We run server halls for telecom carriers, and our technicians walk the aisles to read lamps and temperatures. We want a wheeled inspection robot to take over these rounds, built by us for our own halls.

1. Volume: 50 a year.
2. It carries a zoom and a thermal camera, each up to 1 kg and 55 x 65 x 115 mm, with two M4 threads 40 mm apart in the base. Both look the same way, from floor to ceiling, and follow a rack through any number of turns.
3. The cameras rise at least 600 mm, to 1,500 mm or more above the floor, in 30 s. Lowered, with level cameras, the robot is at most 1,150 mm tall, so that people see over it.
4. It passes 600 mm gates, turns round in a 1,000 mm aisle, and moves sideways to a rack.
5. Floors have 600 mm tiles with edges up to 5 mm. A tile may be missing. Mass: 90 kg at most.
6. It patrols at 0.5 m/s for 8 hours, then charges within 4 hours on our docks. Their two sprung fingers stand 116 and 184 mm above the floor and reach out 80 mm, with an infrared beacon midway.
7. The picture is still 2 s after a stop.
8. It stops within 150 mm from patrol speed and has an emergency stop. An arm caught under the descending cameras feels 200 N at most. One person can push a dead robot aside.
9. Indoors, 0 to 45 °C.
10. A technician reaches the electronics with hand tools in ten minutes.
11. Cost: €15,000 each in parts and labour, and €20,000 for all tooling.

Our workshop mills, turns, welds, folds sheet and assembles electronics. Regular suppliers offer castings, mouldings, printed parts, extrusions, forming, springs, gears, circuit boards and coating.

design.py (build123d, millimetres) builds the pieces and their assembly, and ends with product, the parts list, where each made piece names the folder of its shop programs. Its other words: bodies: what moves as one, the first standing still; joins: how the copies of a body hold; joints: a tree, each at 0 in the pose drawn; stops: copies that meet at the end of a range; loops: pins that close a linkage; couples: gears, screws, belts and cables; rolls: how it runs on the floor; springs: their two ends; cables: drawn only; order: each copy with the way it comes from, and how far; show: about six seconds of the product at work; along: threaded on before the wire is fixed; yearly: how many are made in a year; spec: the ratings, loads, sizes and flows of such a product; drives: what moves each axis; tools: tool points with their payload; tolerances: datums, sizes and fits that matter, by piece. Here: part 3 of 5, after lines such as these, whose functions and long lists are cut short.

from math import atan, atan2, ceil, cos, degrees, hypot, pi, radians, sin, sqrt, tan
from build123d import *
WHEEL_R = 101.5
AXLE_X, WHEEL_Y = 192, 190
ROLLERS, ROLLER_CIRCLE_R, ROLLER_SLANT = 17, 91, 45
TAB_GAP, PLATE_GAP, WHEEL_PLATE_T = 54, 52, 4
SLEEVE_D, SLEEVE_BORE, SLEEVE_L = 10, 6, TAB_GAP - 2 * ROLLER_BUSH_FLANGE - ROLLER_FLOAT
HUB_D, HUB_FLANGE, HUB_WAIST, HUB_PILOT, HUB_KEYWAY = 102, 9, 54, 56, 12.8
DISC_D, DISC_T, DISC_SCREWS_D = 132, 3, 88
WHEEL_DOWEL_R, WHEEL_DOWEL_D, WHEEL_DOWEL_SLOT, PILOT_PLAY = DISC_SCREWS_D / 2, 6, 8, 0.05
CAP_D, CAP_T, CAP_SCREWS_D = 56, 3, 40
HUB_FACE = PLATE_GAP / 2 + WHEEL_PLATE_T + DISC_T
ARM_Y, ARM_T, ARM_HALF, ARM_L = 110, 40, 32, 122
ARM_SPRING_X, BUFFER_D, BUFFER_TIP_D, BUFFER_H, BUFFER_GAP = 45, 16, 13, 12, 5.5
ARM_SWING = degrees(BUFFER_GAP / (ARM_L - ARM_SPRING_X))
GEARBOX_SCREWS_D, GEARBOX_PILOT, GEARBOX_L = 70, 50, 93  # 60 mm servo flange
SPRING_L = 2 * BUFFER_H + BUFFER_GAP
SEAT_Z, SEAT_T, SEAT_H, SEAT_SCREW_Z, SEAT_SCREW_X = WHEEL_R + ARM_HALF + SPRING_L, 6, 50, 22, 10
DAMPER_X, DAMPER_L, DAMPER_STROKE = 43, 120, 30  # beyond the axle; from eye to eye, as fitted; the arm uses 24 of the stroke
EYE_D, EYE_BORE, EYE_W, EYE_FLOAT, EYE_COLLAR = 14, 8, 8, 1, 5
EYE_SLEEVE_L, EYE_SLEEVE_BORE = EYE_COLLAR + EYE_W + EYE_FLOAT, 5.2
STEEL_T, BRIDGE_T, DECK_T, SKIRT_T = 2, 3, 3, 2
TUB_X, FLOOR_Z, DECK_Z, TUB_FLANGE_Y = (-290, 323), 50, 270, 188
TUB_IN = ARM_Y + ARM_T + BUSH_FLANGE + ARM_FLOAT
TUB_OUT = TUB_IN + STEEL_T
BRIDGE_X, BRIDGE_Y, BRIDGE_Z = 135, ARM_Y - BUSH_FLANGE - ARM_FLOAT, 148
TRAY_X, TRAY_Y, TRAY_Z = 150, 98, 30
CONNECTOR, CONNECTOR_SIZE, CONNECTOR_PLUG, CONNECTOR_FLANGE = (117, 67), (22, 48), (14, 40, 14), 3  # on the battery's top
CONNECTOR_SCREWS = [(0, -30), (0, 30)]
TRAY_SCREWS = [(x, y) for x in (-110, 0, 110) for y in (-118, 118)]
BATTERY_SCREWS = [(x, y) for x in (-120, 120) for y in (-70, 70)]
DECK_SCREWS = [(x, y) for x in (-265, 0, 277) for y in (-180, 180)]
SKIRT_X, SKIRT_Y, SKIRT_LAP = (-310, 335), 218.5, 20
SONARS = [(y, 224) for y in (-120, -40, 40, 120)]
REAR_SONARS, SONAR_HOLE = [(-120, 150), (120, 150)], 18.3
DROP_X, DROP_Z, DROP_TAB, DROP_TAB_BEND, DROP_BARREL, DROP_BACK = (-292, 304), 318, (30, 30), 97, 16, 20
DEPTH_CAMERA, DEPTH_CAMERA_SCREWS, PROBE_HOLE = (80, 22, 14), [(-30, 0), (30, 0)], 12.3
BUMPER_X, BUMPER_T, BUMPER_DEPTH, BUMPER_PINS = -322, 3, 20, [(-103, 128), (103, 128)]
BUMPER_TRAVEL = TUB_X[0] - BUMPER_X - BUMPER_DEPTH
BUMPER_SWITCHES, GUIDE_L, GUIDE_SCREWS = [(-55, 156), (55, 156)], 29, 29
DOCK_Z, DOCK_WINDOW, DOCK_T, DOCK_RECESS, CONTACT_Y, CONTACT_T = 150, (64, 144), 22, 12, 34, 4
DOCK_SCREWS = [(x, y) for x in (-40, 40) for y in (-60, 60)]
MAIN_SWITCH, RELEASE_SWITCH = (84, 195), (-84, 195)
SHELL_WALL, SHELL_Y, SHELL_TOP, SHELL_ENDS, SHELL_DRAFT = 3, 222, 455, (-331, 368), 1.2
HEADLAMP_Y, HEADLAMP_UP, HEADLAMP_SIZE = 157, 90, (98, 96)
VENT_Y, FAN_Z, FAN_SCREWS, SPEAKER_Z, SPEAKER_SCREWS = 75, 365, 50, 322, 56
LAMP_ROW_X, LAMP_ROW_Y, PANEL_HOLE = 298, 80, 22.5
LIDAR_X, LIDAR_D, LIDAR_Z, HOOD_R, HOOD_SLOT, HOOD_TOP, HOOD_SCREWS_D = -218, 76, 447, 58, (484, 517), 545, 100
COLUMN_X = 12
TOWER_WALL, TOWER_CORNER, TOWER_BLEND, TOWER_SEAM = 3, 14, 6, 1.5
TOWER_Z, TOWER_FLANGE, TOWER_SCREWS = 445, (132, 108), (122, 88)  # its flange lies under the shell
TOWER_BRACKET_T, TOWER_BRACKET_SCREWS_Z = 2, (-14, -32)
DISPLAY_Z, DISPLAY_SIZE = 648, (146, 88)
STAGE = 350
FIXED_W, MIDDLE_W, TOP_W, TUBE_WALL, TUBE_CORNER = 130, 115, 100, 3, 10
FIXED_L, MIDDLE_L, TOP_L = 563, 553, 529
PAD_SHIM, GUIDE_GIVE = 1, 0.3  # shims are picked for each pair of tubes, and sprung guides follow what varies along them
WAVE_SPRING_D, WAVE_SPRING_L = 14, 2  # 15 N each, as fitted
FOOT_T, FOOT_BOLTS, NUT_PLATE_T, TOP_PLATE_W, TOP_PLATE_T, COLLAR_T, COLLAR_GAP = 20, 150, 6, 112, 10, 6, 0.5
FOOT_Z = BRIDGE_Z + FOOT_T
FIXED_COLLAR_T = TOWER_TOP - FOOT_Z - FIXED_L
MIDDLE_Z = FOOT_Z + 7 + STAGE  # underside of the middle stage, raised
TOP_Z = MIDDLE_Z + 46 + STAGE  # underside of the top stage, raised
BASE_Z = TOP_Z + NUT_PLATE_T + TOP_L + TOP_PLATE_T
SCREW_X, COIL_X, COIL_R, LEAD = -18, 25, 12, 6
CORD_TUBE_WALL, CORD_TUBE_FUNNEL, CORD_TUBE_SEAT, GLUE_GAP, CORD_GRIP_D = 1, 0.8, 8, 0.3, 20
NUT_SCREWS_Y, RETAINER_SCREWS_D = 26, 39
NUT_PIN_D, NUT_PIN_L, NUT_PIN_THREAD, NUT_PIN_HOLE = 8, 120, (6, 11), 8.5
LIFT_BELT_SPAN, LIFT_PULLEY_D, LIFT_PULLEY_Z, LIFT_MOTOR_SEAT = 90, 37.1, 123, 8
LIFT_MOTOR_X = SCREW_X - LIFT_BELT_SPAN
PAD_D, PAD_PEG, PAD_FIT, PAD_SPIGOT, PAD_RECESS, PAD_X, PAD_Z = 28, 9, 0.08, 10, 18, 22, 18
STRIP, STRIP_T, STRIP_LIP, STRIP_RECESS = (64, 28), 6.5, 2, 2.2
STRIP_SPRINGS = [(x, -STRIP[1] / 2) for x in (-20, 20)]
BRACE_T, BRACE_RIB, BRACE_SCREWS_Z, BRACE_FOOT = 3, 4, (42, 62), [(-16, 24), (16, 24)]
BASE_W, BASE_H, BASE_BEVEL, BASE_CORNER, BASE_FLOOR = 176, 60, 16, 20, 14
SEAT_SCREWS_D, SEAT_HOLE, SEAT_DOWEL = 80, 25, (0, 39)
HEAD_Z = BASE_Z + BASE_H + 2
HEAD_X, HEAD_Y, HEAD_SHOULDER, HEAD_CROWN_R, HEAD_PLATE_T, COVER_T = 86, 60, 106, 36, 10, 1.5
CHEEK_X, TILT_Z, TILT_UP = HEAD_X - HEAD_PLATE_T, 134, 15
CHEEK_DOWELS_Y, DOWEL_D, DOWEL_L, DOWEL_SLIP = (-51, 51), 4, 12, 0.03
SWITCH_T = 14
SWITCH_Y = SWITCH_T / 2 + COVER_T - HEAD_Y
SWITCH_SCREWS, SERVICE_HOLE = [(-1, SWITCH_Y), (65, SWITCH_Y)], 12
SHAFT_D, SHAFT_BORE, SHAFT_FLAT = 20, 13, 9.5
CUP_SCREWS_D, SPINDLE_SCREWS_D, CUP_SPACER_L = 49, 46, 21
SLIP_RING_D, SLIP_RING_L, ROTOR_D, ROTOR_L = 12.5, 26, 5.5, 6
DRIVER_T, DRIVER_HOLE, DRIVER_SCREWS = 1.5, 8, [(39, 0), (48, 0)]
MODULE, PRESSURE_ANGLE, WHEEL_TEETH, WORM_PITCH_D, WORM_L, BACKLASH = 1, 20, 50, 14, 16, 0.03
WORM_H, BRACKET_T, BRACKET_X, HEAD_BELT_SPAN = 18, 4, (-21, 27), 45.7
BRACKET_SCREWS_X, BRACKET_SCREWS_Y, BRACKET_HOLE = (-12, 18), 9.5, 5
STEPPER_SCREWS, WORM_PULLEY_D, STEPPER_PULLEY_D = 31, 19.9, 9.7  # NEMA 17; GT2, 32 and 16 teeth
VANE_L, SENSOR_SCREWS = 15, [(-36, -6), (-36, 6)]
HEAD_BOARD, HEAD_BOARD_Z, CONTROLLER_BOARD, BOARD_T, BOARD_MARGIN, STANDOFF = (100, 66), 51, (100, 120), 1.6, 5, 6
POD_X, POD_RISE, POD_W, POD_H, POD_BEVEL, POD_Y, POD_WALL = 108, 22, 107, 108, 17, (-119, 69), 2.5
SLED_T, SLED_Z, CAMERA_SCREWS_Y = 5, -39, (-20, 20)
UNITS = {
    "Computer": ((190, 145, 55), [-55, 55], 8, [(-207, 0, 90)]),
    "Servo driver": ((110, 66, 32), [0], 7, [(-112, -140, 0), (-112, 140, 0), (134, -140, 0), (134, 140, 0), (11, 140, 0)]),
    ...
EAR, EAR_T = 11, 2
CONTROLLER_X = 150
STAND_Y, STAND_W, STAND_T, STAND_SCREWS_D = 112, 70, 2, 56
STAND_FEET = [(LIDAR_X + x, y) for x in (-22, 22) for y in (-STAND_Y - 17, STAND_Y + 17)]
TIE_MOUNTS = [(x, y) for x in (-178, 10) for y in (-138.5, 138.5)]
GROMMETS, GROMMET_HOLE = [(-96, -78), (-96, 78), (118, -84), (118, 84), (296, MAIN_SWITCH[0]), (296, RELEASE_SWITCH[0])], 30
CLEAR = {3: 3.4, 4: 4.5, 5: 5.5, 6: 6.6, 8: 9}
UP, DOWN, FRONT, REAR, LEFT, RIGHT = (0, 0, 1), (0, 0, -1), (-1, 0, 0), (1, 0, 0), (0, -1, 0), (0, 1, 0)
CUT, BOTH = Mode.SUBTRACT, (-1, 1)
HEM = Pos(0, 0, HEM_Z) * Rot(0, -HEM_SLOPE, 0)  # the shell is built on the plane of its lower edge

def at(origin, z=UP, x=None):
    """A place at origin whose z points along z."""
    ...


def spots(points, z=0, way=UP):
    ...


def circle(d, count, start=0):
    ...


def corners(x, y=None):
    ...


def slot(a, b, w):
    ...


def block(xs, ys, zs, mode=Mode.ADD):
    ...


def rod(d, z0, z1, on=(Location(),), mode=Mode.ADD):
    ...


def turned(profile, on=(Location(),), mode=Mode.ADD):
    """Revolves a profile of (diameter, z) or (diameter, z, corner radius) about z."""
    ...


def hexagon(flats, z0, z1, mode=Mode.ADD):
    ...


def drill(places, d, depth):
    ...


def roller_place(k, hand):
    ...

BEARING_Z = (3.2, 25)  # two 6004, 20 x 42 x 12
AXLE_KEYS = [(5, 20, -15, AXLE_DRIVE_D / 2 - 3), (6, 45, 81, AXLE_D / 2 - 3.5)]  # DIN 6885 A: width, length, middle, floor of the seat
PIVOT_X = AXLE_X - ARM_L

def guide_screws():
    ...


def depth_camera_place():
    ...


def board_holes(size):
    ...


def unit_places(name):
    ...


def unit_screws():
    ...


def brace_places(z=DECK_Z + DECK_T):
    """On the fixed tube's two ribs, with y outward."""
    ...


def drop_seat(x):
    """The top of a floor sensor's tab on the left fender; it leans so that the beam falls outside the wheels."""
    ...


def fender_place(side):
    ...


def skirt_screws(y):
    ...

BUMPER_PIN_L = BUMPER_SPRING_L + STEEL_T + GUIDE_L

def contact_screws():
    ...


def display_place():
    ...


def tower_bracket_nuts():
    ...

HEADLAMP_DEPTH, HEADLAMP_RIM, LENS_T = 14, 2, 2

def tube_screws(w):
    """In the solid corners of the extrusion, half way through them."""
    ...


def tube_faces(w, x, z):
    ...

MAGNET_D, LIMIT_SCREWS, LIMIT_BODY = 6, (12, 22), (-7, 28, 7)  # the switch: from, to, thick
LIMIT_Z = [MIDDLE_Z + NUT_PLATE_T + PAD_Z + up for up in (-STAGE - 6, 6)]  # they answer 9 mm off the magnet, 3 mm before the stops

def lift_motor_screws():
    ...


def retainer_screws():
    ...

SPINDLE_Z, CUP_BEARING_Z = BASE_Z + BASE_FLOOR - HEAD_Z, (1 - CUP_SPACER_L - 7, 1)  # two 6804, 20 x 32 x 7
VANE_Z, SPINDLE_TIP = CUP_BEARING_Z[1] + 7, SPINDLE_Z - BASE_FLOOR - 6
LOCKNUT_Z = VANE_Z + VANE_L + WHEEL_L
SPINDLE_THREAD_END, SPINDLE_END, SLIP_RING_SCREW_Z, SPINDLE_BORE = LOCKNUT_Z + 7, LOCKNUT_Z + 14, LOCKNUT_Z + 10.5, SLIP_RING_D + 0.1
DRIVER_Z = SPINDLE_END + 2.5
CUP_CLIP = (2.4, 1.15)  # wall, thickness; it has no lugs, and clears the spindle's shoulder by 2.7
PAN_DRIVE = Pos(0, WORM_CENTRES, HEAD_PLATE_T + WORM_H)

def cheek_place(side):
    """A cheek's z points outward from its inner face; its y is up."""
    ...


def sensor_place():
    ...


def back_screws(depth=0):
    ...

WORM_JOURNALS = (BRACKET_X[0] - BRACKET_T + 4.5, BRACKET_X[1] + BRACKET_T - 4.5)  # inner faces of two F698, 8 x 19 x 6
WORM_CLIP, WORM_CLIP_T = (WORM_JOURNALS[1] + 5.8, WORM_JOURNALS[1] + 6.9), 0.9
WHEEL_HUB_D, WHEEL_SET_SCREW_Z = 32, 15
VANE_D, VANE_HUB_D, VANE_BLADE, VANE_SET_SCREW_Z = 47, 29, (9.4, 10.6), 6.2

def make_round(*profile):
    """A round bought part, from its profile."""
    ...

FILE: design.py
def make_lidar():
    with BuildPart() as lidar:
        low, high = [z - LIDAR_Z for z in HOOD_SLOT]
        turned([(0, 0), (LIDAR_D, 0), (LIDAR_D, low), (LIDAR_D - 2, low), (LIDAR_D - 2, high + 6, 4), (0, high + 6)])
        rod(16, -12, 0)
        drill(spots(circle(STAND_SCREWS_D, 4, 45), 0, DOWN), 4, 8)
    return lidar.part


def make_panel_part(head, depth):
    """A lamp, button or switch for a 22 mm panel hole; head is its profile above the panel."""
    return make_round((0, -depth), (20, -depth), (20, -14), (22, -14), (22, 0), *head)


def make_probe():
    """A sensor with an M12 body and a flat head."""
    return make_round((0, -PROBE_L), (12, -PROBE_L), (12, 0), (17, 0), (17, 3, 1), (0, 3))


def make_depth_camera():
    """Its back lies on z = 0, and its socket passes the wall."""
    w, h, t = DEPTH_CAMERA
    with BuildPart() as camera:
        with BuildSketch():
            RectangleRounded(w, h, 5)
        extrude(amount=t)
        with BuildSketch(Plane.XY.offset(t)):
            SlotOverall(w - 16, h - 8)
        extrude(amount=-0.5, mode=CUT)
        rod(12, -10, 0)
        drill(spots(DEPTH_CAMERA_SCREWS, 0, DOWN), 4, 8)
    return camera.part


def make_display():
    w, h = DISPLAY_SIZE
    with BuildPart() as display:
        with BuildSketch():
            RectangleRounded(w, h, 3)
        extrude(amount=2)
        block((6 - w / 2, w / 2 - 6), (6 - h / 2, h / 2 - 6), (-11, 0))
    return display.part


FAN_T, SPEAKER_FRAME, BUSH_EAR, PROBE_L = 20, 3, 1.9, 22
PLUG_THREAD, PLUG_HEAD, PLUG_NOSE, CORD_SOCKET_L = 8, 5, 10, 42  # M12 connector, IEC 61076-2-101


def make_square_unit(size, depth, screws, bore, frame):
    """A fan or loudspeaker, behind its panel at z = 0, with plain holes through its square frame."""
    with BuildPart() as unit:
        with BuildSketch():
            RectangleRounded(size, size, 5)
        extrude(amount=-frame)
        rod(size - 1, -depth, 0)
        turned([(22, 0), (22, -bore), (size - 4, -bore), (size - 4, 0)], mode=CUT)
        drill(spots(corners(screws / 2)), CLEAR[4], frame)
    return unit.part


def make_linear_bush():
    """LMH10: two plain holes, counterbored from the body's side."""
    holes = [(side * GUIDE_SCREWS / 2, 0) for side in BOTH]
    with BuildPart() as bush:
        with BuildSketch():
            SlotOverall(40, 25)
        extrude(amount=-6)
        rod(19, -GUIDE_L, 0)
        drill(spots([(0, 0)]), 10.04, GUIDE_L)
        drill(spots(holes), CLEAR[4], 6)
        drill(spots(holes, -BUSH_EAR), 8, 6)
    return bush.part


TERMINAL_T, TERMINAL_BARREL = 1, (11, 0, 14)


def make_ring_terminal():
    x, _, z = TERMINAL_BARREL
    with BuildPart() as terminal:
        extrude(slot((0, 0), (x - 1, 0), 10), amount=TERMINAL_T)
        rod(6, 0, z, spots([(x, 0)]))
        rod(5.3, 0, TERMINAL_T, mode=CUT)
    return terminal.part


def make_head_plug():
    nose = PLUG_HEAD + PLUG_NOSE
    with BuildPart() as body:
        turned([(0, -PLUG_THREAD), (16, -PLUG_THREAD), (16, PLUG_HEAD), (12, PLUG_HEAD), (12, nose), (0, nose)])
        hexagon(18, 0, PLUG_HEAD)
    return body.part


def make_tie_mount():
    """Stuck on at z = 0; the leads run along x through its tie."""
    with BuildPart() as mount:
        block((-10, 10), (-10, 10), (0, 3))
        with BuildSketch(Plane.YZ), Locations((0, 11.5)):
            RectangleRounded(21, 19, 3)
            RectangleRounded(18.6, 16.6, 1.8, mode=CUT)
        extrude(amount=2, both=True)
    return mount.part


def make_led_panel():
    with BuildPart() as panel:
        block((-36, 36), (-35, 35), (0, 3))
    return panel.part


def make_limit_switch():
    """Its slots set it 2 mm each way."""
    low, high, t = LIMIT_BODY
    with BuildPart() as switch:
        block((-6, 6), (low, high), (0, t))
        for up in LIMIT_SCREWS:
            extrude(slot((0, up - 2), (0, up + 2), CLEAR[3]), amount=t, mode=CUT)
    return switch.part


def make_slot_sensor():
    """It stands on z = 0; its fork points at the axis."""
    with BuildPart() as sensor:
        block((-41, -31), (-10, 10), (0, 3))
        block((-31, -19), (-4, 4), (0, 13.4))
        block((-27, -19), (-4, 4), (6, 11.5), CUT)
        drill(spots(SENSOR_SCREWS, 3), CLEAR[3], 3)
    return sensor.part


def make_strip_shim():
    w, h = STRIP
    with BuildPart() as shim:
        block((2 - w / 2, w / 2 - 2), (2 - h, -2), (-PAD_SHIM, 0))
    return shim.part


def make_network_switch():
    """It stands on the floor, and four screws draw the cover onto its back, to cool it."""
    with BuildPart() as switch:
        sides = (SWITCH_Y - SWITCH_T / 2, SWITCH_Y + SWITCH_T / 2)
        block((5, 59), sides, (HEAD_PLATE_T, 78))
        block((-6, 70), sides, (HEAD_PLATE_T, HEAD_PLATE_T + 3))
        drill(spots(SWITCH_SCREWS, HEAD_PLATE_T + 3), CLEAR[3], 3)
        drill(back_screws(COVER_T), 3, 6)
    return switch.part


CAMERA_BACK = -46


def make_camera(lens_d, body_end):
    """On the sled at z = 0, looking along +y."""
    axis = -SLED_Z - SLED_T
    with BuildPart() as camera:
        block((-26, 26), (CAMERA_BACK, body_end), (0, axis + 28))
        rod(lens_d, body_end, POD_Y[1] - 4, [at((0, 0, axis), RIGHT)])
        drill(spots([(0, y) for y in CAMERA_SCREWS_Y], 0, DOWN), 4, 8)
    return camera.part


# ---------------------------------------------------------------- where each copy lies, on which body, and in which order it goes in

PLACES, BODIES, JOINS, ORDER = {}, {"chassis": []}, [], []
JOINTS, LOOPS, COUPLES, DRIVES, STOPS, SPRINGS, TYRES = [], [], [], [], [], [], []


def xyz(v):
    return [round(c, 4) + 0.0 for c in Vector(v)]


def way(place, local=UP):
    return xyz((place * Pos(*local)).position - place.position)


NUTTED = ("Cap screw M8x35", "Sunk screw M5x16")


def lay(piece, place, body="chassis"):
    if " screw M" in piece and piece not in NUTTED:
        piece += ", locking patch"  # nylon, DIN 267-28: unlike a liquid lock, it spares the ABS
    PLACES.setdefault(piece, []).append(place)
    copy = f"{piece}-{len(PLACES[piece])}"
    BODIES.setdefault(body, []).append(copy)
    return copy


def fit(steps, copies, toward=None, travel=40, **more):
    steps.append({"put": copies, **({"from": list(toward), "travel": travel} if toward else {}), **more})
    return copies


def put(steps, piece, place, body="chassis", side=UP, travel=40, join=None, **more):
    """One copy, which comes from a side of its own; join is (copy, how)."""
    copy = lay(piece, place, body)
    fit(steps, [copy], side and way(place, side), travel, **more)
    if join:
        JOINS.append([copy, *join])
    return copy


def put_all(steps, piece, places, body="chassis", side=UP, travel=40, join=None):
    """Like copies; those that come the same way share a step."""
    ways = {}
    for place in places:
        ways.setdefault(tuple(way(place, side)), []).append(lay(piece, place, body))
    for toward, copies in ways.items():
        fit(steps, copies, toward, travel)
    copies = [copy for some in ways.values() for copy in some]
    JOINS.extend([copy, *join] for copy in copies if join)
    return copies


def on(frame, places):
    return [frame * place for place in places]


def build(steps, name, inner, toward=None, travel=100, **more):
    """A sub-assembly, built aside and then put in."""
    steps.append({"group": name, "steps": inner})
    fit(steps, ["@" + name], toward, travel, **more)


def bearing(steps, size, place, outer, inner, seat, side=UP, travel=50):
    rings = [lay(f"Bearing {size} outer ring", place, outer), lay(f"Bearing {size} inner ring", place, inner)]
    fit(steps, rings, way(place, side), travel)
    JOINS.append([rings[0], seat, "press"])
    return rings[1]


def joint(name, kind, parent, body, place, axis=UP, **more):
    JOINTS.append({"name": name, "type": kind, "on": parent, "moves": body, "at": xyz(place.position), "axis": way(place, axis), **more})


def lay_frame():
    steps, origin = [], Location()
    tub = put(steps, "Tub", origin, side=None)
    dampers = [at((end * (AXLE_X + DAMPER_X), side * TUB_OUT, WHEEL_R + DAMPER_L), (0, side, 0)) for end, side in CORNERS.values()]
    put_all(steps, "Clinch nut M5", [*spots(TRAY_SCREWS, FLOOR_Z + STEEL_T), *spots(DECK_SCREWS, DECK_Z - STEEL_T, DOWN), *dampers], travel=15, join=(tub, "press"))
    put(steps, "Bridge", origin, travel=230, join=(tub, "weld"))  # MIG, stitched
    inner = []
    wall = put(inner, "Front wall", FRONT_WALL, side=None, join=(tub, "weld"))
    put_all(inner, "Clinch nut M4", on(FRONT_WALL, spots(guide_screws(), STEEL_T)), join=(wall, "press"))
    build(steps, "front wall", inner, FRONT, 20)
    put(steps, "Rear wall", REAR_WALL, travel=20, join=(tub, "weld"))
    build(ORDER, "frame", steps)
    put(ORDER, "Battery socket", Pos(*CONNECTOR, BRIDGE_Z))
    put_all(ORDER, "Button screw M4x8", on(Pos(*CONNECTOR, BRIDGE_Z), spots(CONNECTOR_SCREWS, CONNECTOR_FLANGE)))


FRONT_WALL, REAR_WALL = at((TUB_X[0] + STEEL_T, 0, 0), FRONT, LEFT), at((TUB_X[1] - STEEL_T, 0, 0), REAR, RIGHT)
FRONT_APRON, REAR_APRON = at((SKIRT_X[0] + SKIRT_T, 0, 0), FRONT, LEFT), at((SKIRT_X[1] - SKIRT_T, 0, 0), REAR, RIGHT)
CORNERS = {"front left": (-1, -1), "front right": (-1, 1), "rear left": (1, -1), "rear right": (1, 1)}


def axle_place(corner):
    """On the gearbox's face, with z outward and x down."""
    end, side = CORNERS[corner]
    return at((end * AXLE_X, side * ARM_Y, WHEEL_R), (0, side, 0), DOWN)


def key_place(corner, k):
    _, _, z, floor = AXLE_KEYS[k]
    return axle_place(corner) * at((-floor, 0, z), FRONT, UP)


def lay_corner(corner):
    (end, side), arm_body, wheel, steps = CORNERS[corner], corner + " arm", corner + " wheel", []
    axle_at, outward = axle_place(corner), (0, side, 0)
    frame = at(axle_at.position, outward, (-end, 0, 0))
    spring_foot = Vector(end * (AXLE_X - ARM_SPRING_X), side * (ARM_Y + ARM_T / 2), WHEEL_R + ARM_HALF)
    arm = put(steps, "Swing arm", frame, arm_body, None)
    put_all(steps, "Pivot bush", on(frame, [at((ARM_L, 0, ARM_T)), at((ARM_L, 0, 0), DOWN)]), arm_body, join=(arm, "press"))
    put(steps, "Pivot sleeve", at((end * PIVOT_X, side * BRIDGE_Y, WHEEL_R), outward), travel=50)
    inner = []  # the bearings are pressed on the axle by their inner rings, then into the arm by their outer rings and the spacer
    axle = put(inner, "Axle", axle_at, wheel, None)
    rings = [bearing(inner, "6004", frame * Pos(0, 0, BEARING_Z[1]), arm_body, wheel, arm, DOWN, 70)]
    put(inner, "Axle spacer", frame * Pos(0, 0, BEARING_Z[0] + 12), arm_body, DOWN, 60)
    rings.append(bearing(inner, "6004", frame * Pos(0, 0, BEARING_Z[0]), arm_body, wheel, arm, DOWN))
    JOINS.extend([ring, axle, "press"] for ring in rings)
    put(inner, "Axle circlip", axle_at * Pos(0, 0, BEARING_Z[0] - 1.2), wheel, DOWN, join=(axle, "snap"))
    build(steps, corner + " axle", inner, way(frame, DOWN), 120)
    bump, rebound = put_all(steps, "Rubber buffer", [at(spring_foot), at(spring_foot - (0, 0, 2 * ARM_HALF), DOWN)], arm_body)
    tail_up = {"at": xyz((frame * Pos(-10, 0, 0)).position), "axis": [0, end, 0], "angle": 90}  # so the axle passes the tub's window; the tail then swings down beside the bridge
    build(ORDER, arm_body, steps, turn=tail_up, path=[[0, -side * 80, 0], [0, 0, 220]])
    put(ORDER, "Pivot screw", at((end * PIVOT_X, side * TUB_OUT, WHEEL_R), outward), travel=65)
    put(ORDER, "Lock nut M8", at((end * PIVOT_X, side * (BRIDGE_Y - BRIDGE_T), WHEEL_R), (0, -side, 0)), travel=15)
    put(ORDER, "Drive key", key_place(corner, 0), wheel, travel=10, join=(axle, "press"))
    motor = [lay("Wheel gearmotor", axle_at * Rot(0, 0, 180), arm_body), lay("Wheel gearbox output", axle_at, wheel)]
    fit(ORDER, motor, path=[[0, -side * 33, 0], [0, 0, 210]])
    put_all(ORDER, "Cap screw M5x50", on(frame, spots(circle(GEARBOX_SCREWS_D, 4, 45), ARM_T)), arm_body, travel=60)
    spring = put(ORDER, "Suspension spring", at(spring_foot), travel=140)
    steps, seat_at = [], at((spring_foot.X, side * TUB_IN, SEAT_Z), UP, (-side, 0, 0))
    put(steps, "Spring seat", seat_at, side=None)
    stop = put(steps, "Rubber buffer", at(spring_foot + (0, 0, SPRING_L), DOWN))
    build(ORDER, corner + " spring seat", steps, UP, 130)
    put_all(ORDER, "Button screw M6x8", on(seat_at, [at((x * SEAT_SCREW_X, -STEEL_T, SEAT_SCREW_Z), LEFT) for x in BOTH]))
    swing = round(ARM_SWING, 1)
    joint(arm_body, "hinge", "chassis", arm_body, at((end * PIVOT_X, spring_foot.Y, WHEEL_R), (0, -end, 0)), range=[-swing, swing])  # the wheel drops into a hollow, or rises over a sill
    STOPS.extend([{"joint": arm_body, "at": swing, "between": [bump, stop]}, {"joint": arm_body, "at": -swing, "between": [rebound, "Tub-1"]}])
    SPRINGS.append({"copy": spring, "from": ["chassis", xyz(spring_foot + (0, 0, SPRING_L))], "to": [arm_body, xyz(spring_foot)]})
    joint(wheel, "hinge", arm_body, wheel, at((end * AXLE_X, side * WHEEL_Y, WHEEL_R), LEFT))
    DRIVES.append({"joint": wheel, "by": motor, "rated": 8, "peak": 24, "speed": 600, "brake": True})  # 0.32 N m x 30 x 0.85


def lay_damper(corner):
    """At 1 N s/mm the four give the raised robot's rocking 0.6 of critical damping: it dies in under a second. Over a sill they open at 80 N, which spares the wheels."""
    (end, side), arm_body, body, rod_body, steps = CORNERS[corner], corner + " arm", corner + " damper", corner + " damper rod", []
    eye = Pos(end * (AXLE_X + DAMPER_X), side * (TUB_IN - (EYE_SLEEVE_L + EYE_COLLAR) / 2), WHEEL_R)
    lower, upper = [eye * at((0, 0, z), (0, toward, 0)) * Pos(0, 0, -(EYE_SLEEVE_L + EYE_COLLAR) / 2) for z, toward in ((0, side), (DAMPER_L, -side))]
    fit(steps, [lay("Damper", eye, body), lay("Damper rod", eye, rod_body)])
    put(steps, "Damper sleeve", lower, arm_body, DOWN, 15)
    put(steps, "Damper sleeve", upper, "chassis", DOWN, 15)
    build(ORDER, body, steps, path=[[end * 20, 0, 0], [0, -side * 10, 0], [0, 0, 190]])
    put(ORDER, "Button screw M5x25", lower * Pos(0, 0, EYE_SLEEVE_L), arm_body)
    put(ORDER, "Button screw M5x18", upper * Pos(0, 0, EYE_SLEEVE_L), travel=25)
    joint(body, "hinge", "chassis", body, eye * Pos(0, 0, DAMPER_L), LEFT)
    run = round(radians(ARM_SWING) * (ARM_L + DAMPER_X), 1)  # the arm's buffers end it, before the damper's own ends
    joint(rod_body, "slide", body, rod_body, eye, range=[-run, run])
    LOOPS.append({"between": [rod_body, arm_body], "at": xyz(eye.position), "axis": list(LEFT)})

def lay_wheel(corner):
    (end, side), wheel, steps, treads = CORNERS[corner], corner + " wheel", [], []
    frame, hand, seat = axle_place(corner) * Pos(0, 0, WHEEL_Y - ARM_Y), end * side, PLATE_GAP / 2
    plate = "Right-hand wheel plate" if hand > 0 else "Left-hand wheel plate"
    hub = put(steps, "Wheel hub", frame * Rot(0, 0, 180), wheel, None)
    put_all(steps, "Wheel dowel", on(frame, [at((WHEEL_DOWEL_R, 0, k * (seat - HUB_FLANGE - 0.2)), (0, 0, k)) for k in BOTH]), wheel, travel=20, join=(hub, "press"))
    put(steps, plate, frame * Rot(180, 0, 0) * Pos(0, 0, seat), wheel)
    put_all(steps, "Button screw M5x12", on(frame, spots(circle(DISC_SCREWS_D, 4, 22.5), -seat - WHEEL_PLATE_T, DOWN)), wheel)
    put(steps, plate, frame * Pos(0, 0, seat), wheel)
    put(steps, "Wheel disc", frame * Pos(0, 0, seat + WHEEL_PLATE_T), wheel)
    put_all(steps, "Black screw M5x14", on(frame, spots(circle(DISC_SCREWS_D, 8, 22.5), HUB_FACE)), wheel)
    for k in range(ROLLERS):
        place, roller, tab = frame * roller_place(k, hand), f"{corner} roller {k + 1}", TAB_GAP / 2 + WHEEL_PLATE_T
        inner = []
        sleeve = put(inner, "Roller sleeve", place, roller, None)
        treads.append(put(inner, "Roller tread", place, roller, travel=60, join=(sleeve, "overmould")))  # it is moulded on, not slid on
        put_all(inner, "Roller bush", on(place, [at((0, 0, end * SLEEVE_L / 2), (0, 0, end)) for end in BOTH]), roller, travel=10, join=(sleeve, "press"))
        build(steps, roller, inner, way(place, REAR), 30)
        put(steps, "Roller axle", place * Pos(0, 0, tab), wheel, travel=70)
        put(steps, "Lock nut M4", place * at((0, 0, -tab), DOWN), wheel, travel=12)
        joint(roller, "hinge", wheel, roller, place)
    put(ORDER, "Wheel key", key_place(corner, 1), wheel, travel=10, join=(f"Axle-{list(CORNERS).index(corner) + 1}", "press"))
    build(ORDER, wheel, steps, (0, side, 0), 80)
    put(ORDER, "Hub cap", frame * Pos(0, 0, HUB_FACE), wheel)
    put_all(ORDER, "Button screw M4x10", on(frame, spots(circle(CAP_SCREWS_D, 6, 30), HUB_FACE + CAP_T)), wheel)
    put(ORDER, "Button screw M6x16", frame * Pos(0, 0, HUB_FACE + CAP_T), wheel)
    TYRES.append([wheel, *treads])


def terminal_place(side):
    return REAR_WALL * at((0, DOCK_Z + side * CONTACT_Y, -DOCK_RECESS), DOWN, (side, 0, 0))


def lay_bumper_and_dock():
    back = BUMPER_X + BUMPER_T
    bushes = put_all(ORDER, "Linear bush", on(FRONT_WALL, [at((y, z, 0), UP, RIGHT) for y, z in BUMPER_PINS]), side=DOWN, travel=20)
    put_all(ORDER, "Cap screw M4x8", on(FRONT_WALL, spots(guide_screws(), -BUSH_EAR, DOWN)))
    put_all(ORDER, "Bumper switch", on(FRONT_WALL, spots(BUMPER_SWITCHES, STEEL_T)))
    put_all(ORDER, "Thin nut M12", on(FRONT_WALL, spots(BUMPER_SWITCHES, 0, DOWN)), travel=25)
    put(ORDER, "Depth camera", FRONT_WALL * depth_camera_place())
    put_all(ORDER, "Button screw M4x8", on(FRONT_WALL * depth_camera_place(), spots(DEPTH_CAMERA_SCREWS, -STEEL_T, DOWN)))
    pins = [at((back, y, z), REAR) for y, z in BUMPER_PINS[::-1]]
    put_all(ORDER, "Bumper pin", pins, "bumper", DOWN, 70)
    washers = put_all(ORDER, "Stop washer", [pin * Pos(0, 0, BUMPER_PIN_L) for pin in pins], "bumper", travel=10)
    put_all(ORDER, "Button screw M5x10", [pin * Pos(0, 0, BUMPER_PIN_L + 1.2) for pin in pins], "bumper", travel=15)
    for (y, z), spring in zip(BUMPER_PINS, put_all(ORDER, "Bumper spring", [at((TUB_X[0], y, z), FRONT) for y, z in BUMPER_PINS])):
        SPRINGS.append({"copy": spring, "from": ["chassis", [TUB_X[0], y, z]], "to": ["bumper", [back, y, z]]})
    bumper = put(ORDER, "Bumper", at((back, 0, 0), FRONT, LEFT), "bumper")
    put_all(ORDER, "Button screw M5x12", [at((BUMPER_X, y, z), FRONT) for y, z in BUMPER_PINS], "bumper")
    # The depth camera looks through the bumper's slot at what is too low for sonars and lidar, so that the bumper meets it at a creep: slowing down takes 100 of the 400 mm.
    # The bumper trips after 3 mm, and the other 9 outlast the 7 mm of a stop from the creep speed. What is tall enough to meet the nose first, the sonars see, glass too.
    joint("bumper", "slide", "chassis", "bumper", at((TUB_X[0], 0, BUMPER_PINS[0][1]), REAR), range=[0, BUMPER_TRAVEL])
    STOPS.extend([{"joint": "bumper", "at": 0, "between": [washers[0], bushes[0]]}, {"joint": "bumper", "at": BUMPER_TRAVEL, "between": [bumper, "Front wall-1"]}])
    steps, dock, contacts = [], REAR_WALL * Pos(0, DOCK_Z, 0), [(0, side * CONTACT_Y) for side in BOTH]
    put(steps, "Dock block", dock, side=None)
    put_all(steps, "Charging contact", on(dock, spots(contacts, -DOCK_RECESS)))
    put_all(steps, "Sunk screw M4x14", on(dock, spots(contact_screws(), CONTACT_T - DOCK_RECESS)))
    put_all(steps, "Sunk screw M5x16", on(dock, spots(contacts, CONTACT_T - DOCK_RECESS)))
    for piece, z in (("Ring terminal", 0), ("Lock nut M5", TERMINAL_T)):  # the terminal lies on the contact itself, with no plastic in the clamp
        put_all(steps, piece, [terminal_place(side) * Pos(0, 0, z) for side in BOTH])
    put(steps, "Dock receiver", dock * Pos(0, 0, -DOCK_RECESS))
    put(steps, "Thin nut M12", dock * at((0, 0, -DOCK_T), DOWN))
    build(ORDER, "dock", steps, UP, 210)
    put_all(ORDER, "Button screw M4x12", on(dock, spots(DOCK_SCREWS, STEEL_T)))
    for piece, spot in (("Main switch", MAIN_SWITCH), ("Brake release switch", RELEASE_SWITCH)):
        put(ORDER, piece, REAR_WALL * Pos(*spot, STEEL_T), travel=50)
        put(ORDER, "Panel nut", REAR_WALL * at((*spot, 0), DOWN))
    put_all(ORDER, "Sonar", on(REAR_WALL, spots(REAR_SONARS, STEEL_T)))
    put_all(ORDER, "Sonar nut", on(REAR_WALL, spots(REAR_SONARS, 0, DOWN)), travel=20)


COLUMN = Pos(COLUMN_X, 0, 0)
SPRUNG_FACES = (False, False, True, True)  # on two faces of each tube, springs press the guides of the other two home


def lay_tube(steps, tube, w, z, body, travel):
    """A moving tube comes down on its floor, and takes its pads."""
    frame = COLUMN * Pos(0, 0, z + NUT_PLATE_T)
    copy = put(steps, tube, frame, body, travel=travel)
    put_all(steps, "Cap screw M4x16", on(frame, spots(tube_screws(w), -NUT_PLATE_T, DOWN)), body)
    for sprung, *seats in zip(SPRUNG_FACES, *[on(frame, tube_faces(w, x, PAD_Z)) for x in (-PAD_X, PAD_X)]):
        if sprung:
            for seat in seats:
                inner = []
                pad = put(inner, "Sprung pad", seat * Pos(0, 0, PAD_SHIM + GUIDE_GIVE), body, None, join=(copy, "snap"))
                put(inner, "Wave spring", seat * Pos(0, 0, PAD_SHIM), body, DOWN, 10)
                put(inner, "Pad shim", seat, body, DOWN, 10)
                build(steps, pad.lower(), inner, way(seat), 10)
        else:
            put_all(steps, "Pad shim", seats, body, travel=10)
            put_all(steps, "Guide pad", [seat * Pos(0, 0, PAD_SHIM) for seat in seats], body, travel=10, join=(copy, "press"))
    return copy


def lay_collar(steps, collar, t, screw, tube, w, z, body, travel):
    for k, (sprung, seat) in enumerate(zip(SPRUNG_FACES, on(COLUMN, tube_faces(w - 2 * TUBE_WALL, 0, z)))):
        out, inner = [[0, 0, 35], way(seat, (0, 0, 20))], []
        put(steps, "Strip shim", seat, body, None, join=(tube, "glue"), path=[way(seat, (0, 0, -2)), *out])
        if sprung:
            put(inner, "Sprung strip", seat, body, None)
            put_all(inner, "Wave spring", on(seat, spots(STRIP_SPRINGS, -PAD_SHIM - WAVE_SPRING_L)), body, travel=10)
            build(steps, f"{collar.lower()} strip {k + 1}", inner, path=out)  # a feeler blade holds the springs in, and is drawn out after
        else:
            put(steps, "Guide strip", seat, body, None, path=out)
    put(steps, collar, COLUMN * Pos(0, 0, z), body, travel=travel)
    put_all(steps, screw, on(COLUMN, spots(tube_screws(w), z + t)), body, travel=60)


def lay_column():
    steps, foot_steps, screw_at, foot_at = [], [], COLUMN * Pos(SCREW_X, 0, 0), COLUMN * Pos(0, 0, BRIDGE_Z)
    nut_screws, flat = [(0, side * NUT_SCREWS_Y) for side in BOTH], Rot(0, 0, 90)
    screw, low_nut, hollow, top_nut = fit(steps, [
        lay("Lower lift screw", screw_at * Pos(0, 0, FOOT_Z) * flat, "lower screw"), lay("Lower lift nut", screw_at * Pos(0, 0, MIDDLE_Z), "middle stage"),
        lay("Hollow lift screw", screw_at * Pos(0, 0, MIDDLE_Z) * flat, "hollow screw"), lay("Upper lift nut", screw_at * Pos(0, 0, TOP_Z), "top stage")])
    # The nut only pushes: on a limb over the tower's roof the stage stops with its own 110 N and 35 of the guides' drag, while the nut runs on down two pins.
    # Their free run of 114 outlasts the stroke for anything up to 118 thick, and with the brake closed a hand can still lift the stage so far.
    top_floor = put(steps, "Top tube floor", COLUMN * Pos(0, 0, TOP_Z), "top stage", join=(top_nut, "rests"))
    put_all(steps, "Nut pin", on(screw_at, spots(nut_screws, TOP_Z + NUT_PIN_L)), "top stage", travel=NUT_PIN_L + 15)
    middle_floor = put(steps, "Middle tube floor", COLUMN * Pos(0, 0, MIDDLE_Z), "middle stage", DOWN, 420)
    put_all(steps, "Cap screw M5x12", on(screw_at, spots(nut_screws, MIDDLE_Z + NUT_PLATE_T + 6)), "middle stage", travel=30)
    put(steps, "Middle cord tube", COLUMN * Pos(COIL_X, 0, MIDDLE_Z), "middle stage", travel=430, join=(middle_floor, "glue"))
    put(steps, "Outer cord tube", COLUMN * Pos(COIL_X, 0, TOP_Z), "top stage", travel=110, join=(top_floor, "glue"))
    lay_tube(steps, "Top tube", TOP_W, TOP_Z, "top stage", 500)
    middle = lay_tube(steps, "Middle tube", MIDDLE_W, MIDDLE_Z, "middle stage", 950)
    put(steps, "Magnet", COLUMN * at((MIDDLE_W / 2 - TUBE_WALL, 0, MIDDLE_Z + NUT_PLATE_T + PAD_Z), REAR), "middle stage", join=(middle, "glue"))
    lay_collar(steps, "Middle collar", COLLAR_T, "Sunk screw M3x16", middle, MIDDLE_W, MIDDLE_Z + NUT_PLATE_T + MIDDLE_L, "middle stage", 420)
    foot = put(foot_steps, "Column foot", foot_at, side=None)
    rings = [bearing(foot_steps, "7001", screw_at * Pos(0, 0, FOOT_Z - down), "chassis", "lower screw", foot) for down in (16, 8)]
    JOINS.extend([ring, screw, "press"] for ring in rings)
    put(foot_steps, "Bearing retainer", screw_at * Pos(0, 0, FOOT_Z))
    put_all(foot_steps, "Button screw M4x10", on(COLUMN, spots(retainer_screws(), FOOT_Z + STEEL_T)))
    put(foot_steps, "Inner cord tube", COLUMN * Pos(COIL_X, 0, FOOT_Z - CORD_TUBE_SEAT), join=(foot, "glue"))
    put(foot_steps, "Cord grip", foot_at * at((COIL_X, 0, 0), DOWN), join=(foot, "press"))
    build(steps, "column foot", foot_steps, DOWN, 450)
    put(steps, "Lock nut M12", screw_at * at((0, 0, FOOT_Z - 16), DOWN), "lower screw")
    fixed = put(steps, "Fixed tube", COLUMN * Pos(0, 0, FOOT_Z), travel=1320)
    put_all(steps, "Cap screw M4x25", on(foot_at, spots(tube_screws(FIXED_W), 6, DOWN)))
    lay_collar(steps, "Fixed collar", FIXED_COLLAR_T, "Sunk screw M3x40", fixed, FIXED_W, FOOT_Z + FIXED_L, "chassis", 780)
    for z in LIMIT_Z:
        switch = COLUMN * at((FIXED_W / 2, 0, z), REAR, RIGHT)
        put(steps, "Limit switch", switch)
        put_all(steps, "Button screw M3x10", [switch * Pos(0, up, LIMIT_BODY[2]) for up in LIMIT_SCREWS])
    motor_at = foot_at * Pos(LIFT_MOTOR_X, 0, LIFT_MOTOR_SEAT)
    motor = fit(steps, [lay("Lift gearmotor", motor_at), lay("Lift gearmotor shaft", motor_at * flat, "lift motor")], UP, 60)
    put_all(steps, "Button screw M5x18", on(foot_at, spots(lift_motor_screws(), 0, DOWN)))
    pulleys = []
    for piece, x, body, r in (("Lift screw pulley", SCREW_X, "lower screw", 4.5), ("Lift motor pulley", LIFT_MOTOR_X, "lift motor", 6.5)):
        place = COLUMN * Pos(x, 0, LIFT_PULLEY_Z) * flat
        pulleys.append(put(steps, piece, place, body, DOWN))
        put(steps, "Set screw M4x10", place * at((r + 10, 0, 9), REAR), body)
    belt = put(steps, "Lift belt", COLUMN * Pos(LIFT_MOTOR_X, 0, LIFT_PULLEY_Z + 1.5), side=None, in_place="wound")  # looped on slack, then tensioned in the motor's slots
    top = COLUMN * Pos(0, 0, BASE_Z - TOP_PLATE_T)
    plate = put(steps, "Top plate", top, "top stage")
    put_all(steps, "Sunk screw M4x20", on(top, spots(tube_screws(TOP_W), TOP_PLATE_T)), "top stage")
    put(steps, "Dowel", top * Pos(*SEAT_DOWEL, TOP_PLATE_T - DOWEL_L / 2), "top stage", join=(plate, "press"))
    build(ORDER, "column", steps, UP, 160)
    put_all(ORDER, "Cap screw M8x35", on(COLUMN, spots(corners(FOOT_BOLTS / 2), FOOT_Z)))
    put_all(ORDER, "Lock nut M8", on(COLUMN, spots(corners(FOOT_BOLTS / 2), BRIDGE_Z - BRIDGE_T, DOWN)), travel=20)
    joint("lift", "slide", "chassis", "top stage", COLUMN * Pos(0, 0, BASE_Z), range=[-2 * STAGE, 0])  # the base closes to 4 mm on the tower: the last 100 mm run at 10 mm/s
    joint("middle stage", "slide", "chassis", "middle stage", COLUMN * Pos(0, 0, MIDDLE_Z), range=[-STAGE, 0])
    joint("lower screw", "hinge", "chassis", "lower screw", screw_at * Pos(0, 0, FOOT_Z - 8))
    joint("hollow screw", "hinge", "middle stage", "hollow screw", screw_at * Pos(0, 0, MIDDLE_Z + 29))
    joint("lift motor", "hinge", "chassis", "lift motor", motor_at)
    COUPLES.extend([  # the motor turns the lower screw, and that the hollow one; listed backward from the axis
        {"follows": "hollow screw", "drive": "lift", "ratio": -180 / LEAD, "between": [hollow, top_nut], "unit": True},
        {"follows": "lower screw", "drive": "hollow screw", "ratio": 1, "between": [screw, hollow], "unit": True},
        {"follows": "middle stage", "drive": "lower screw", "ratio": -LEAD / 360, "between": [low_nut, screw], "unit": True},
        {"follows": "lift motor", "drive": "lower screw", "between": pulleys[::-1], "belt": belt}])
    STOPS.extend([{"joint": "lift", "at": 0, "between": [top_nut, hollow]}, {"joint": "lift", "at": -2 * STAGE, "between": [low_nut, screw]}])
    DRIVES.append({"joint": "lift", "by": motor, "rated": 500, "peak": 900, "speed": 38, "brake": True})  # 3.4 N m on 12 mm a turn, at 30 %


def lay_board(steps, piece, frame, size, body):
    put_all(steps, "Standoff", on(frame, spots(board_holes(size))), body)
    put(steps, piece, frame * Pos(0, 0, STANDOFF), body)
    put_all(steps, "Button screw M3x6", on(frame, spots(board_holes(size), STANDOFF + BOARD_T)), body)


def lay_bolts(steps, screw, apron, holes, frame):
    """Through an apron and the frame of what lies behind it."""
    put_all(steps, screw, on(apron, spots(holes, SKIRT_T)))
    put_all(steps, "Nut M4", on(apron, spots(holes, -frame, DOWN)), travel=20)


def drop_place(corner):
    end, side = CORNERS[corner]
    left = fender_place(-1) * drop_seat(DROP_X[end > 0])
    return at(*[(x, -side * y, z) for x, y, z in (left.position, way(left))])


def lay_deck():
    steps, top = [], DECK_Z + DECK_T
    deck = put(steps, "Deck", Location(), side=None)
    brace_feet = [place * Pos(x, y, 0) for place in brace_places() for x, y in BRACE_FOOT]
    put_all(steps, "Clinch nut M4", [place * at((0, 0, -DECK_T), DOWN) for place in (*unit_screws(), *spots(STAND_FEET, top), *brace_feet)], join=(deck, "press"))
    for side, piece, nuts in ((-1, "Left fender", skirt_screws(SKIRT_Y - SKIRT_T)[:4]), (1, "Right fender", skirt_screws(SKIRT_Y - SKIRT_T)[4:])):
        inner = []
        fender = put(inner, piece, fender_place(side), side=None)
        put_all(inner, "Clinch nut M4", [place * Rot(180, 0, 0) for place in nuts], join=(fender, "press"))
        build(steps, piece.lower(), inner, (0, side, 0), 30)
        JOINS.append([fender, deck, "weld"])  # TIG, stitched from inside
    put(steps, "Front apron", FRONT_APRON, join=(deck, "weld"))
    put(steps, "Rear apron", REAR_APRON, join=(deck, "weld"))
    put_all(steps, "Grommet", spots(GROMMETS, top), join=(deck, "snap"))
    put_all(steps, "Cable tie mount", spots(TIE_MOUNTS, DECK_Z, DOWN), join=(deck, "glue"))
    lay_board(steps, "Controller board", Pos(CONTROLLER_X, 0, top), CONTROLLER_BOARD, "chassis")
    put_all(steps, "Sonar", on(FRONT_APRON, spots(SONARS, SKIRT_T)))
    put_all(steps, "Sonar nut", on(FRONT_APRON, spots(SONARS, 0, DOWN)), travel=20)
    for corner in CORNERS:
        put(steps, "Drop sensor", drop_place(corner), travel=25)
        put(steps, "Sonar nut", drop_place(corner) * at((0, 0, -SKIRT_T), DOWN), travel=18)
    put(steps, "Loudspeaker", FRONT_APRON * Pos(0, SPEAKER_Z, 0), side=RIGHT, travel=90)
    lay_bolts(steps, "Button screw M4x12", FRONT_APRON, [(x, SPEAKER_Z + z) for x, z in corners(SPEAKER_SCREWS / 2)], SPEAKER_FRAME)
    put(steps, "Climate sensor", FRONT_APRON * Pos(62, SPEAKER_Z, SKIRT_T))
    put(steps, "Thin nut M12", FRONT_APRON * at((62, SPEAKER_Z, 0), DOWN), travel=14)
    for name in UNITS:
        put_all(steps, name, unit_places(name), travel=140)
    put_all(steps, "Button screw M4x8", [place * Pos(0, 0, EAR_T) for place in unit_screws()])
    put_all(steps, "Fan", on(REAR_APRON, spots([(side * VENT_Y, FAN_Z) for side in BOTH])), side=RIGHT, travel=80)
    lay_bolts(steps, "Button screw M4x30", REAR_APRON, [(side * VENT_Y + x, FAN_Z + z) for side in BOTH for x, z in corners(FAN_SCREWS / 2)], FAN_T)
    inner = []
    put(inner, "Lidar stand", Pos(LIDAR_X, 0, top), side=None)
    put(inner, "Lidar", Pos(LIDAR_X, 0, LIDAR_Z))
    put_all(inner, "Button screw M4x8", on(Pos(LIDAR_X, 0, 0), spots(circle(STAND_SCREWS_D, 4, 45), LIDAR_Z - STAND_T, DOWN)))
    build(steps, "lidar", inner, UP, 80)
    put_all(steps, "Button screw M4x8", spots(STAND_FEET, top + STAND_T))
    build(ORDER, "deck", steps, UP, 1380)
    put_all(ORDER, "Button screw M5x10", spots(DECK_SCREWS, top))
    put_all(ORDER, "Column brace", brace_places(), travel=60)
    put_all(ORDER, "Button screw M4x10", [place * Pos(0, 0, BRACE_T) for place in brace_feet])
    put_all(ORDER, "Button screw M4x10", [place * at((0, BRACE_T, z), RIGHT) for place in brace_places() for z in BRACE_SCREWS_Z], travel=12)


def lay_battery():
    """It charges at the dock. It plugs itself in as its tray rises; a worn pack comes out with the robot jacked up and on stands."""
    steps = []
    put(steps, "Battery tray", Location(), side=None)
    put(steps, "Battery", Pos(0, 0, TRAY_Z + STEEL_T))
    put_all(steps, "Button screw M5x10", spots(BATTERY_SCREWS, TRAY_Z, DOWN))
    build(ORDER, "battery", steps, DOWN, 100)
    put_all(ORDER, "Button screw M5x8", spots(TRAY_SCREWS, FLOOR_Z - STEEL_T, DOWN))


def headlamp_place(side):
    return HEM * Pos(SHELL_ENDS[0], 0, 0) * Rot(0, SHELL_DRAFT, 0) * at((0, side * HEADLAMP_Y, HEADLAMP_UP), FRONT, LEFT)


TOWER = Pos(COLUMN_X, 0, TOWER_Z)
PANEL_PARTS = {"Status lamp": LAMP_ROW_Y, "Stop button": 0, "Reset button": -LAMP_ROW_Y}


def lay_tower():
    for k, place in enumerate(brace_places(TOWER_Z)):
        steps = []
        bracket = put(steps, "Tower bracket", place, side=None)
        put_all(steps, "Clinch nut M4", on(place, spots(tower_bracket_nuts(), -TOWER_BRACKET_T, DOWN)), join=(bracket, "press"))
        build(ORDER, f"tower bracket {k + 1}", steps, way(place, RIGHT), 40)
        put_all(ORDER, "Button screw M4x8", [place * at((0, TOWER_BRACKET_T, z), RIGHT) for z in TOWER_BRACKET_SCREWS_Z])
    steps = []
    tower = put(steps, "Tower", TOWER, side=None)
    put(steps, "Display", TOWER * display_place(), join=(tower, "glue"))  # foam tape
    build(ORDER, "tower", steps, UP, 1050)
    put_all(ORDER, "Button screw M4x10", on(TOWER, spots(corners(*TOWER_SCREWS), TOWER_WALL)))


def lay_shell():
    """With its eight screws out it lifts over the tower and the pan base: 380 mm or more with the column down, which bares the deck. Its leads are unplugged after the first 150."""
    steps = []
    shell = put(steps, "Shell", HEM, side=None)
    inner, frame = [], Pos(LIDAR_X, 0, SHELL_TOP)
    hood = put(inner, "Lidar hood", frame, side=None)
    put_all(inner, "Insert M4", on(frame, spots(circle(HOOD_SCREWS_D, 3), 0, DOWN)), join=(hood, "press"))  # pressed in hot
    build(steps, "lidar hood", inner, UP, 30)
    put_all(steps, "Button screw M4x10", on(frame, spots(circle(HOOD_SCREWS_D, 3), -SHELL_WALL, DOWN)))
    for side in BOTH:
        frame = headlamp_place(side)
        housing = put(steps, "Headlamp housing", frame, join=(shell, "glue"))
        put(steps, "Headlamp LED panel", frame * Pos(0, 0, 2 - HEADLAMP_DEPTH), join=(housing, "glue"))
        put(steps, "Headlamp lens", frame, join=(housing, "glue"))
    put(steps, "Stop button collar", Pos(LAMP_ROW_X, 0, SHELL_TOP))
    for piece, y in PANEL_PARTS.items():
        put(steps, piece, Pos(LAMP_ROW_X, y, SHELL_TOP), travel=60)
        put(steps, "Panel nut", at((LAMP_ROW_X, y, SHELL_TOP - SHELL_WALL), DOWN), travel=50)
    build(ORDER, "shell", steps, UP, 1250)
    put_all(ORDER, "Button screw M4x10", skirt_screws(SHELL_Y))


HEAD = COLUMN * Pos(0, 0, HEAD_Z)
TILT = HEAD * Pos(0, 0, TILT_Z) * Rot(TILT_UP, 0, 0)
PAN_SENSOR, TILT_SENSOR = HEAD * Pos(0, 0, HEAD_PLATE_T), HEAD * cheek_place(-1) * sensor_place()


def lay_worm(name, frame, turn, wheel, ratio):
    """A worm in its bracket; pan and tilt share it. Gives its steps and the worm's place."""
    steps, body, (far, near) = [], name + " worm", BRACKET_X
    bracket = put(steps, "Worm bracket", frame, "head", None)
    axis = frame * at((0, 0, 0), REAR, RIGHT) * Rot(0, 0, turn)
    worm = put(steps, "Worm", axis, body, travel=80)
    for x, toward in ((near + BRACKET_T, REAR), (far - BRACKET_T, FRONT)):
        JOINS.append([bearing(steps, "F698", frame * at((x, 0, 0), toward), "head", body, bracket), worm, "press"])
    put(steps, "Worm clip", axis * Pos(0, 0, WORM_CLIP[1] - WORM_CLIP_T), body, FRONT, 15, (worm, "snap"))
    put(steps, "Worm nut", axis * at((0, 0, WORM_JOURNALS[0] - 6), DOWN), body, travel=15)
    joint(body, "hinge", "head", body, axis)
    COUPLES.append({"follows": body, "drive": name, "ratio": ratio, "between": [worm, wheel]})  # the worm drives; listed backward from the axis
    return steps, axis


def lay_bracket(steps, name, inner, frame, side):
    """From the side away from the wheel, it slides in until the worm runs free without shake."""
    build(steps, name + " worm", inner, way(frame, (0, side, 0)), 50)
    put_all(steps, "Cap screw M4x12", on(frame, spots([(x, side * BRACKET_SCREWS_Y) for x in BRACKET_SCREWS_X], BRACKET_T - WORM_H)), "head")


def stepper_place(frame):
    return frame * at((BRACKET_X[1], 0, HEAD_BELT_SPAN), FRONT, DOWN)


def lay_stepper(steps, name, frame, worm_at, speed):
    """The stepper on the worm's bracket, and the 2:1 belt."""
    worm_body, body, near, motor_at = name + " worm", name + " motor", BRACKET_X[1], stepper_place(frame)
    motor = fit(steps, [lay("Stepper", motor_at, "head"), lay("Stepper shaft", frame * at((near, 0, HEAD_BELT_SPAN), FRONT, UP), body)], way(motor_at), 30)
    put_all(steps, "Button screw M3x8", on(motor_at, spots(corners(STEPPER_SCREWS / 2), -BRACKET_T, DOWN)), "head")
    start, pulleys = WORM_CLIP[1] + 0.3, []
    for piece, place, owner, r in (("Worm pulley", worm_at * Pos(0, 0, start), worm_body, 3.5), ("Stepper pulley", frame * at((start, 0, HEAD_BELT_SPAN), REAR, UP), body, 2)):
        pulleys.append(put(steps, piece, place, owner))
        put(steps, "Set screw M3x4", place * at((r + 4, 0, 4.5), REAR), owner, travel=12)
    belt = put(steps, "Head belt", frame * at((start + 9.5, 0, 0), REAR, UP), "head", None, in_place="wound")  # looped on slack, then tensioned in the motor's slots
    joint(body, "hinge", "head", body, frame * at((near, 0, HEAD_BELT_SPAN), REAR))
    COUPLES.append({"follows": body, "drive": worm_body, "between": pulleys[::-1], "belt": belt})
    DRIVES.append({"joint": name, "by": motor, "rated": 3, "peak": 6, "speed": speed})  # the worm locks itself


def lay_collared(steps, piece, place, body, side):
    """A wheel or vane, with its set screw on the shaft's flat."""
    d, length, z = {"Worm wheel": (6, 6, WHEEL_SET_SCREW_Z), "Home vane": (4, 5, VANE_SET_SCREW_Z)}[piece]
    copy = put(steps, piece, place, body, side, 70)
    put(steps, f"Set screw M{d}x{length}", place * at((0, -SHAFT_FLAT - length, z), LEFT), body, travel=10)
    return copy


def lay_pan():
    base_at, steps = COLUMN * Pos(0, 0, BASE_Z), []
    put(ORDER, "Pan base", base_at, "top stage")
    put_all(ORDER, "Cap screw M6x40", on(base_at, spots(circle(SEAT_SCREWS_D, 4, 45), BASE_H - 28)), "top stage", travel=75)
    inner = []
    spindle = put(inner, "Pan spindle", HEAD, "top stage", None)
    rotor = fit(inner, [lay("Slip ring", HEAD * Pos(0, 0, SPINDLE_END), "top stage"), lay("Slip ring rotor", HEAD * Pos(0, 0, SPINDLE_END), "head")], UP)[1]
    put(inner, "Head plug", HEAD * at((0, 0, SPINDLE_TIP), DOWN), "top stage")
    put(inner, "Cord socket", HEAD * at((0, 0, SPINDLE_TIP - PLUG_HEAD), DOWN), "top stage")  # the cords stretch out of the column for this
    build(ORDER, "spindle", inner, UP, 130)
    put_all(ORDER, "Cap screw M4x16", on(HEAD, spots(circle(SPINDLE_SCREWS_D, 4), SPINDLE_Z + 6)), "top stage", travel=60)
    cup = put(steps, "Bearing cup", HEAD, "head", None)
    rings = [bearing(steps, "6804", HEAD * Pos(0, 0, CUP_BEARING_Z[1]), "head", "top stage", cup, DOWN)]
    put(steps, "Cup spacer", HEAD * Pos(0, 0, CUP_BEARING_Z[0] + 7), "head", DOWN)
    put(steps, "Spindle spacer", HEAD * Pos(0, 0, CUP_BEARING_Z[0] + 7), "top stage", DOWN)
    rings.append(bearing(steps, "6804", HEAD * Pos(0, 0, CUP_BEARING_Z[0]), "head", "top stage", cup, DOWN))
    JOINS.extend([ring, spindle, "press"] for ring in rings)
    put(steps, "Cup circlip", HEAD * Pos(0, 0, CUP_BEARING_Z[0] - CUP_CLIP[1]), "head", DOWN, join=(cup, "snap"))
    floor = put(steps, "Head floor", HEAD, "head")
    put_all(steps, "Sunk screw M4x16", on(HEAD, spots(circle(CUP_SCREWS_D, 4, 45), HEAD_PLATE_T)), "head")
    dowels = [at((side * (CHEEK_X - DOWEL_L / 2), y, HEAD_PLATE_T / 2), (side, 0, 0)) for side in BOTH for y in CHEEK_DOWELS_Y]
    put_all(steps, "Dowel", on(HEAD, dowels), "head", join=(floor, "press"))
    build(ORDER, "head floor", steps, UP, 90)
    lay_collared(ORDER, "Home vane", HEAD * Pos(0, 0, VANE_Z), "top stage", UP)
    lay_collared(ORDER, "Worm wheel", HEAD * Pos(0, 0, VANE_Z + VANE_L), "top stage", UP)
    put(ORDER, "Lock nut M20", HEAD * Pos(0, 0, LOCKNUT_Z), "top stage")
    put(ORDER, "Set screw M3x4", HEAD * at((0, -SLIP_RING_D / 2 - 4, SLIP_RING_SCREW_Z), LEFT), "top stage", travel=10)
    inner = []
    arm = put(inner, "Slip ring driver", HEAD, "head", None)
    JOINS.append([put(inner, "Rotor grommet", HEAD * Pos(0, 0, DRIVER_Z + DRIVER_T), "head", join=(arm, "snap")), rotor, "press"])
    build(ORDER, "slip ring driver", inner, UP, 70)
    put_all(ORDER, "Button screw M3x8", on(HEAD, spots(DRIVER_SCREWS, HEAD_PLATE_T + DRIVER_T)), "head")
    inner, worm_at = lay_worm("pan", HEAD * PAN_DRIVE, 0, "Worm wheel-1", -WHEEL_TEETH)
    lay_bracket(ORDER, "pan", inner, HEAD * PAN_DRIVE, 1)
    lay_stepper(ORDER, "pan", HEAD * PAN_DRIVE, worm_at, 60)
    lay_sensor(ORDER, PAN_SENSOR)
    put(ORDER, "Network switch", HEAD, "head", travel=90)
    put_all(ORDER, "Button screw M3x10", on(HEAD, spots(SWITCH_SCREWS, HEAD_PLATE_T + 3)), "head", travel=90)
    joint("pan", "hinge", "top stage", "head", HEAD)  # endless, through the slip ring


def lay_sensor(steps, place):
    put(steps, "Home sensor", place, "head", None, path=[way(place, move) for move in ((-7, 0, 0), (0, -80, 0))])
    put_all(steps, "Button screw M3x10", on(place, spots(SENSOR_SCREWS, 3)), "head", travel=14)
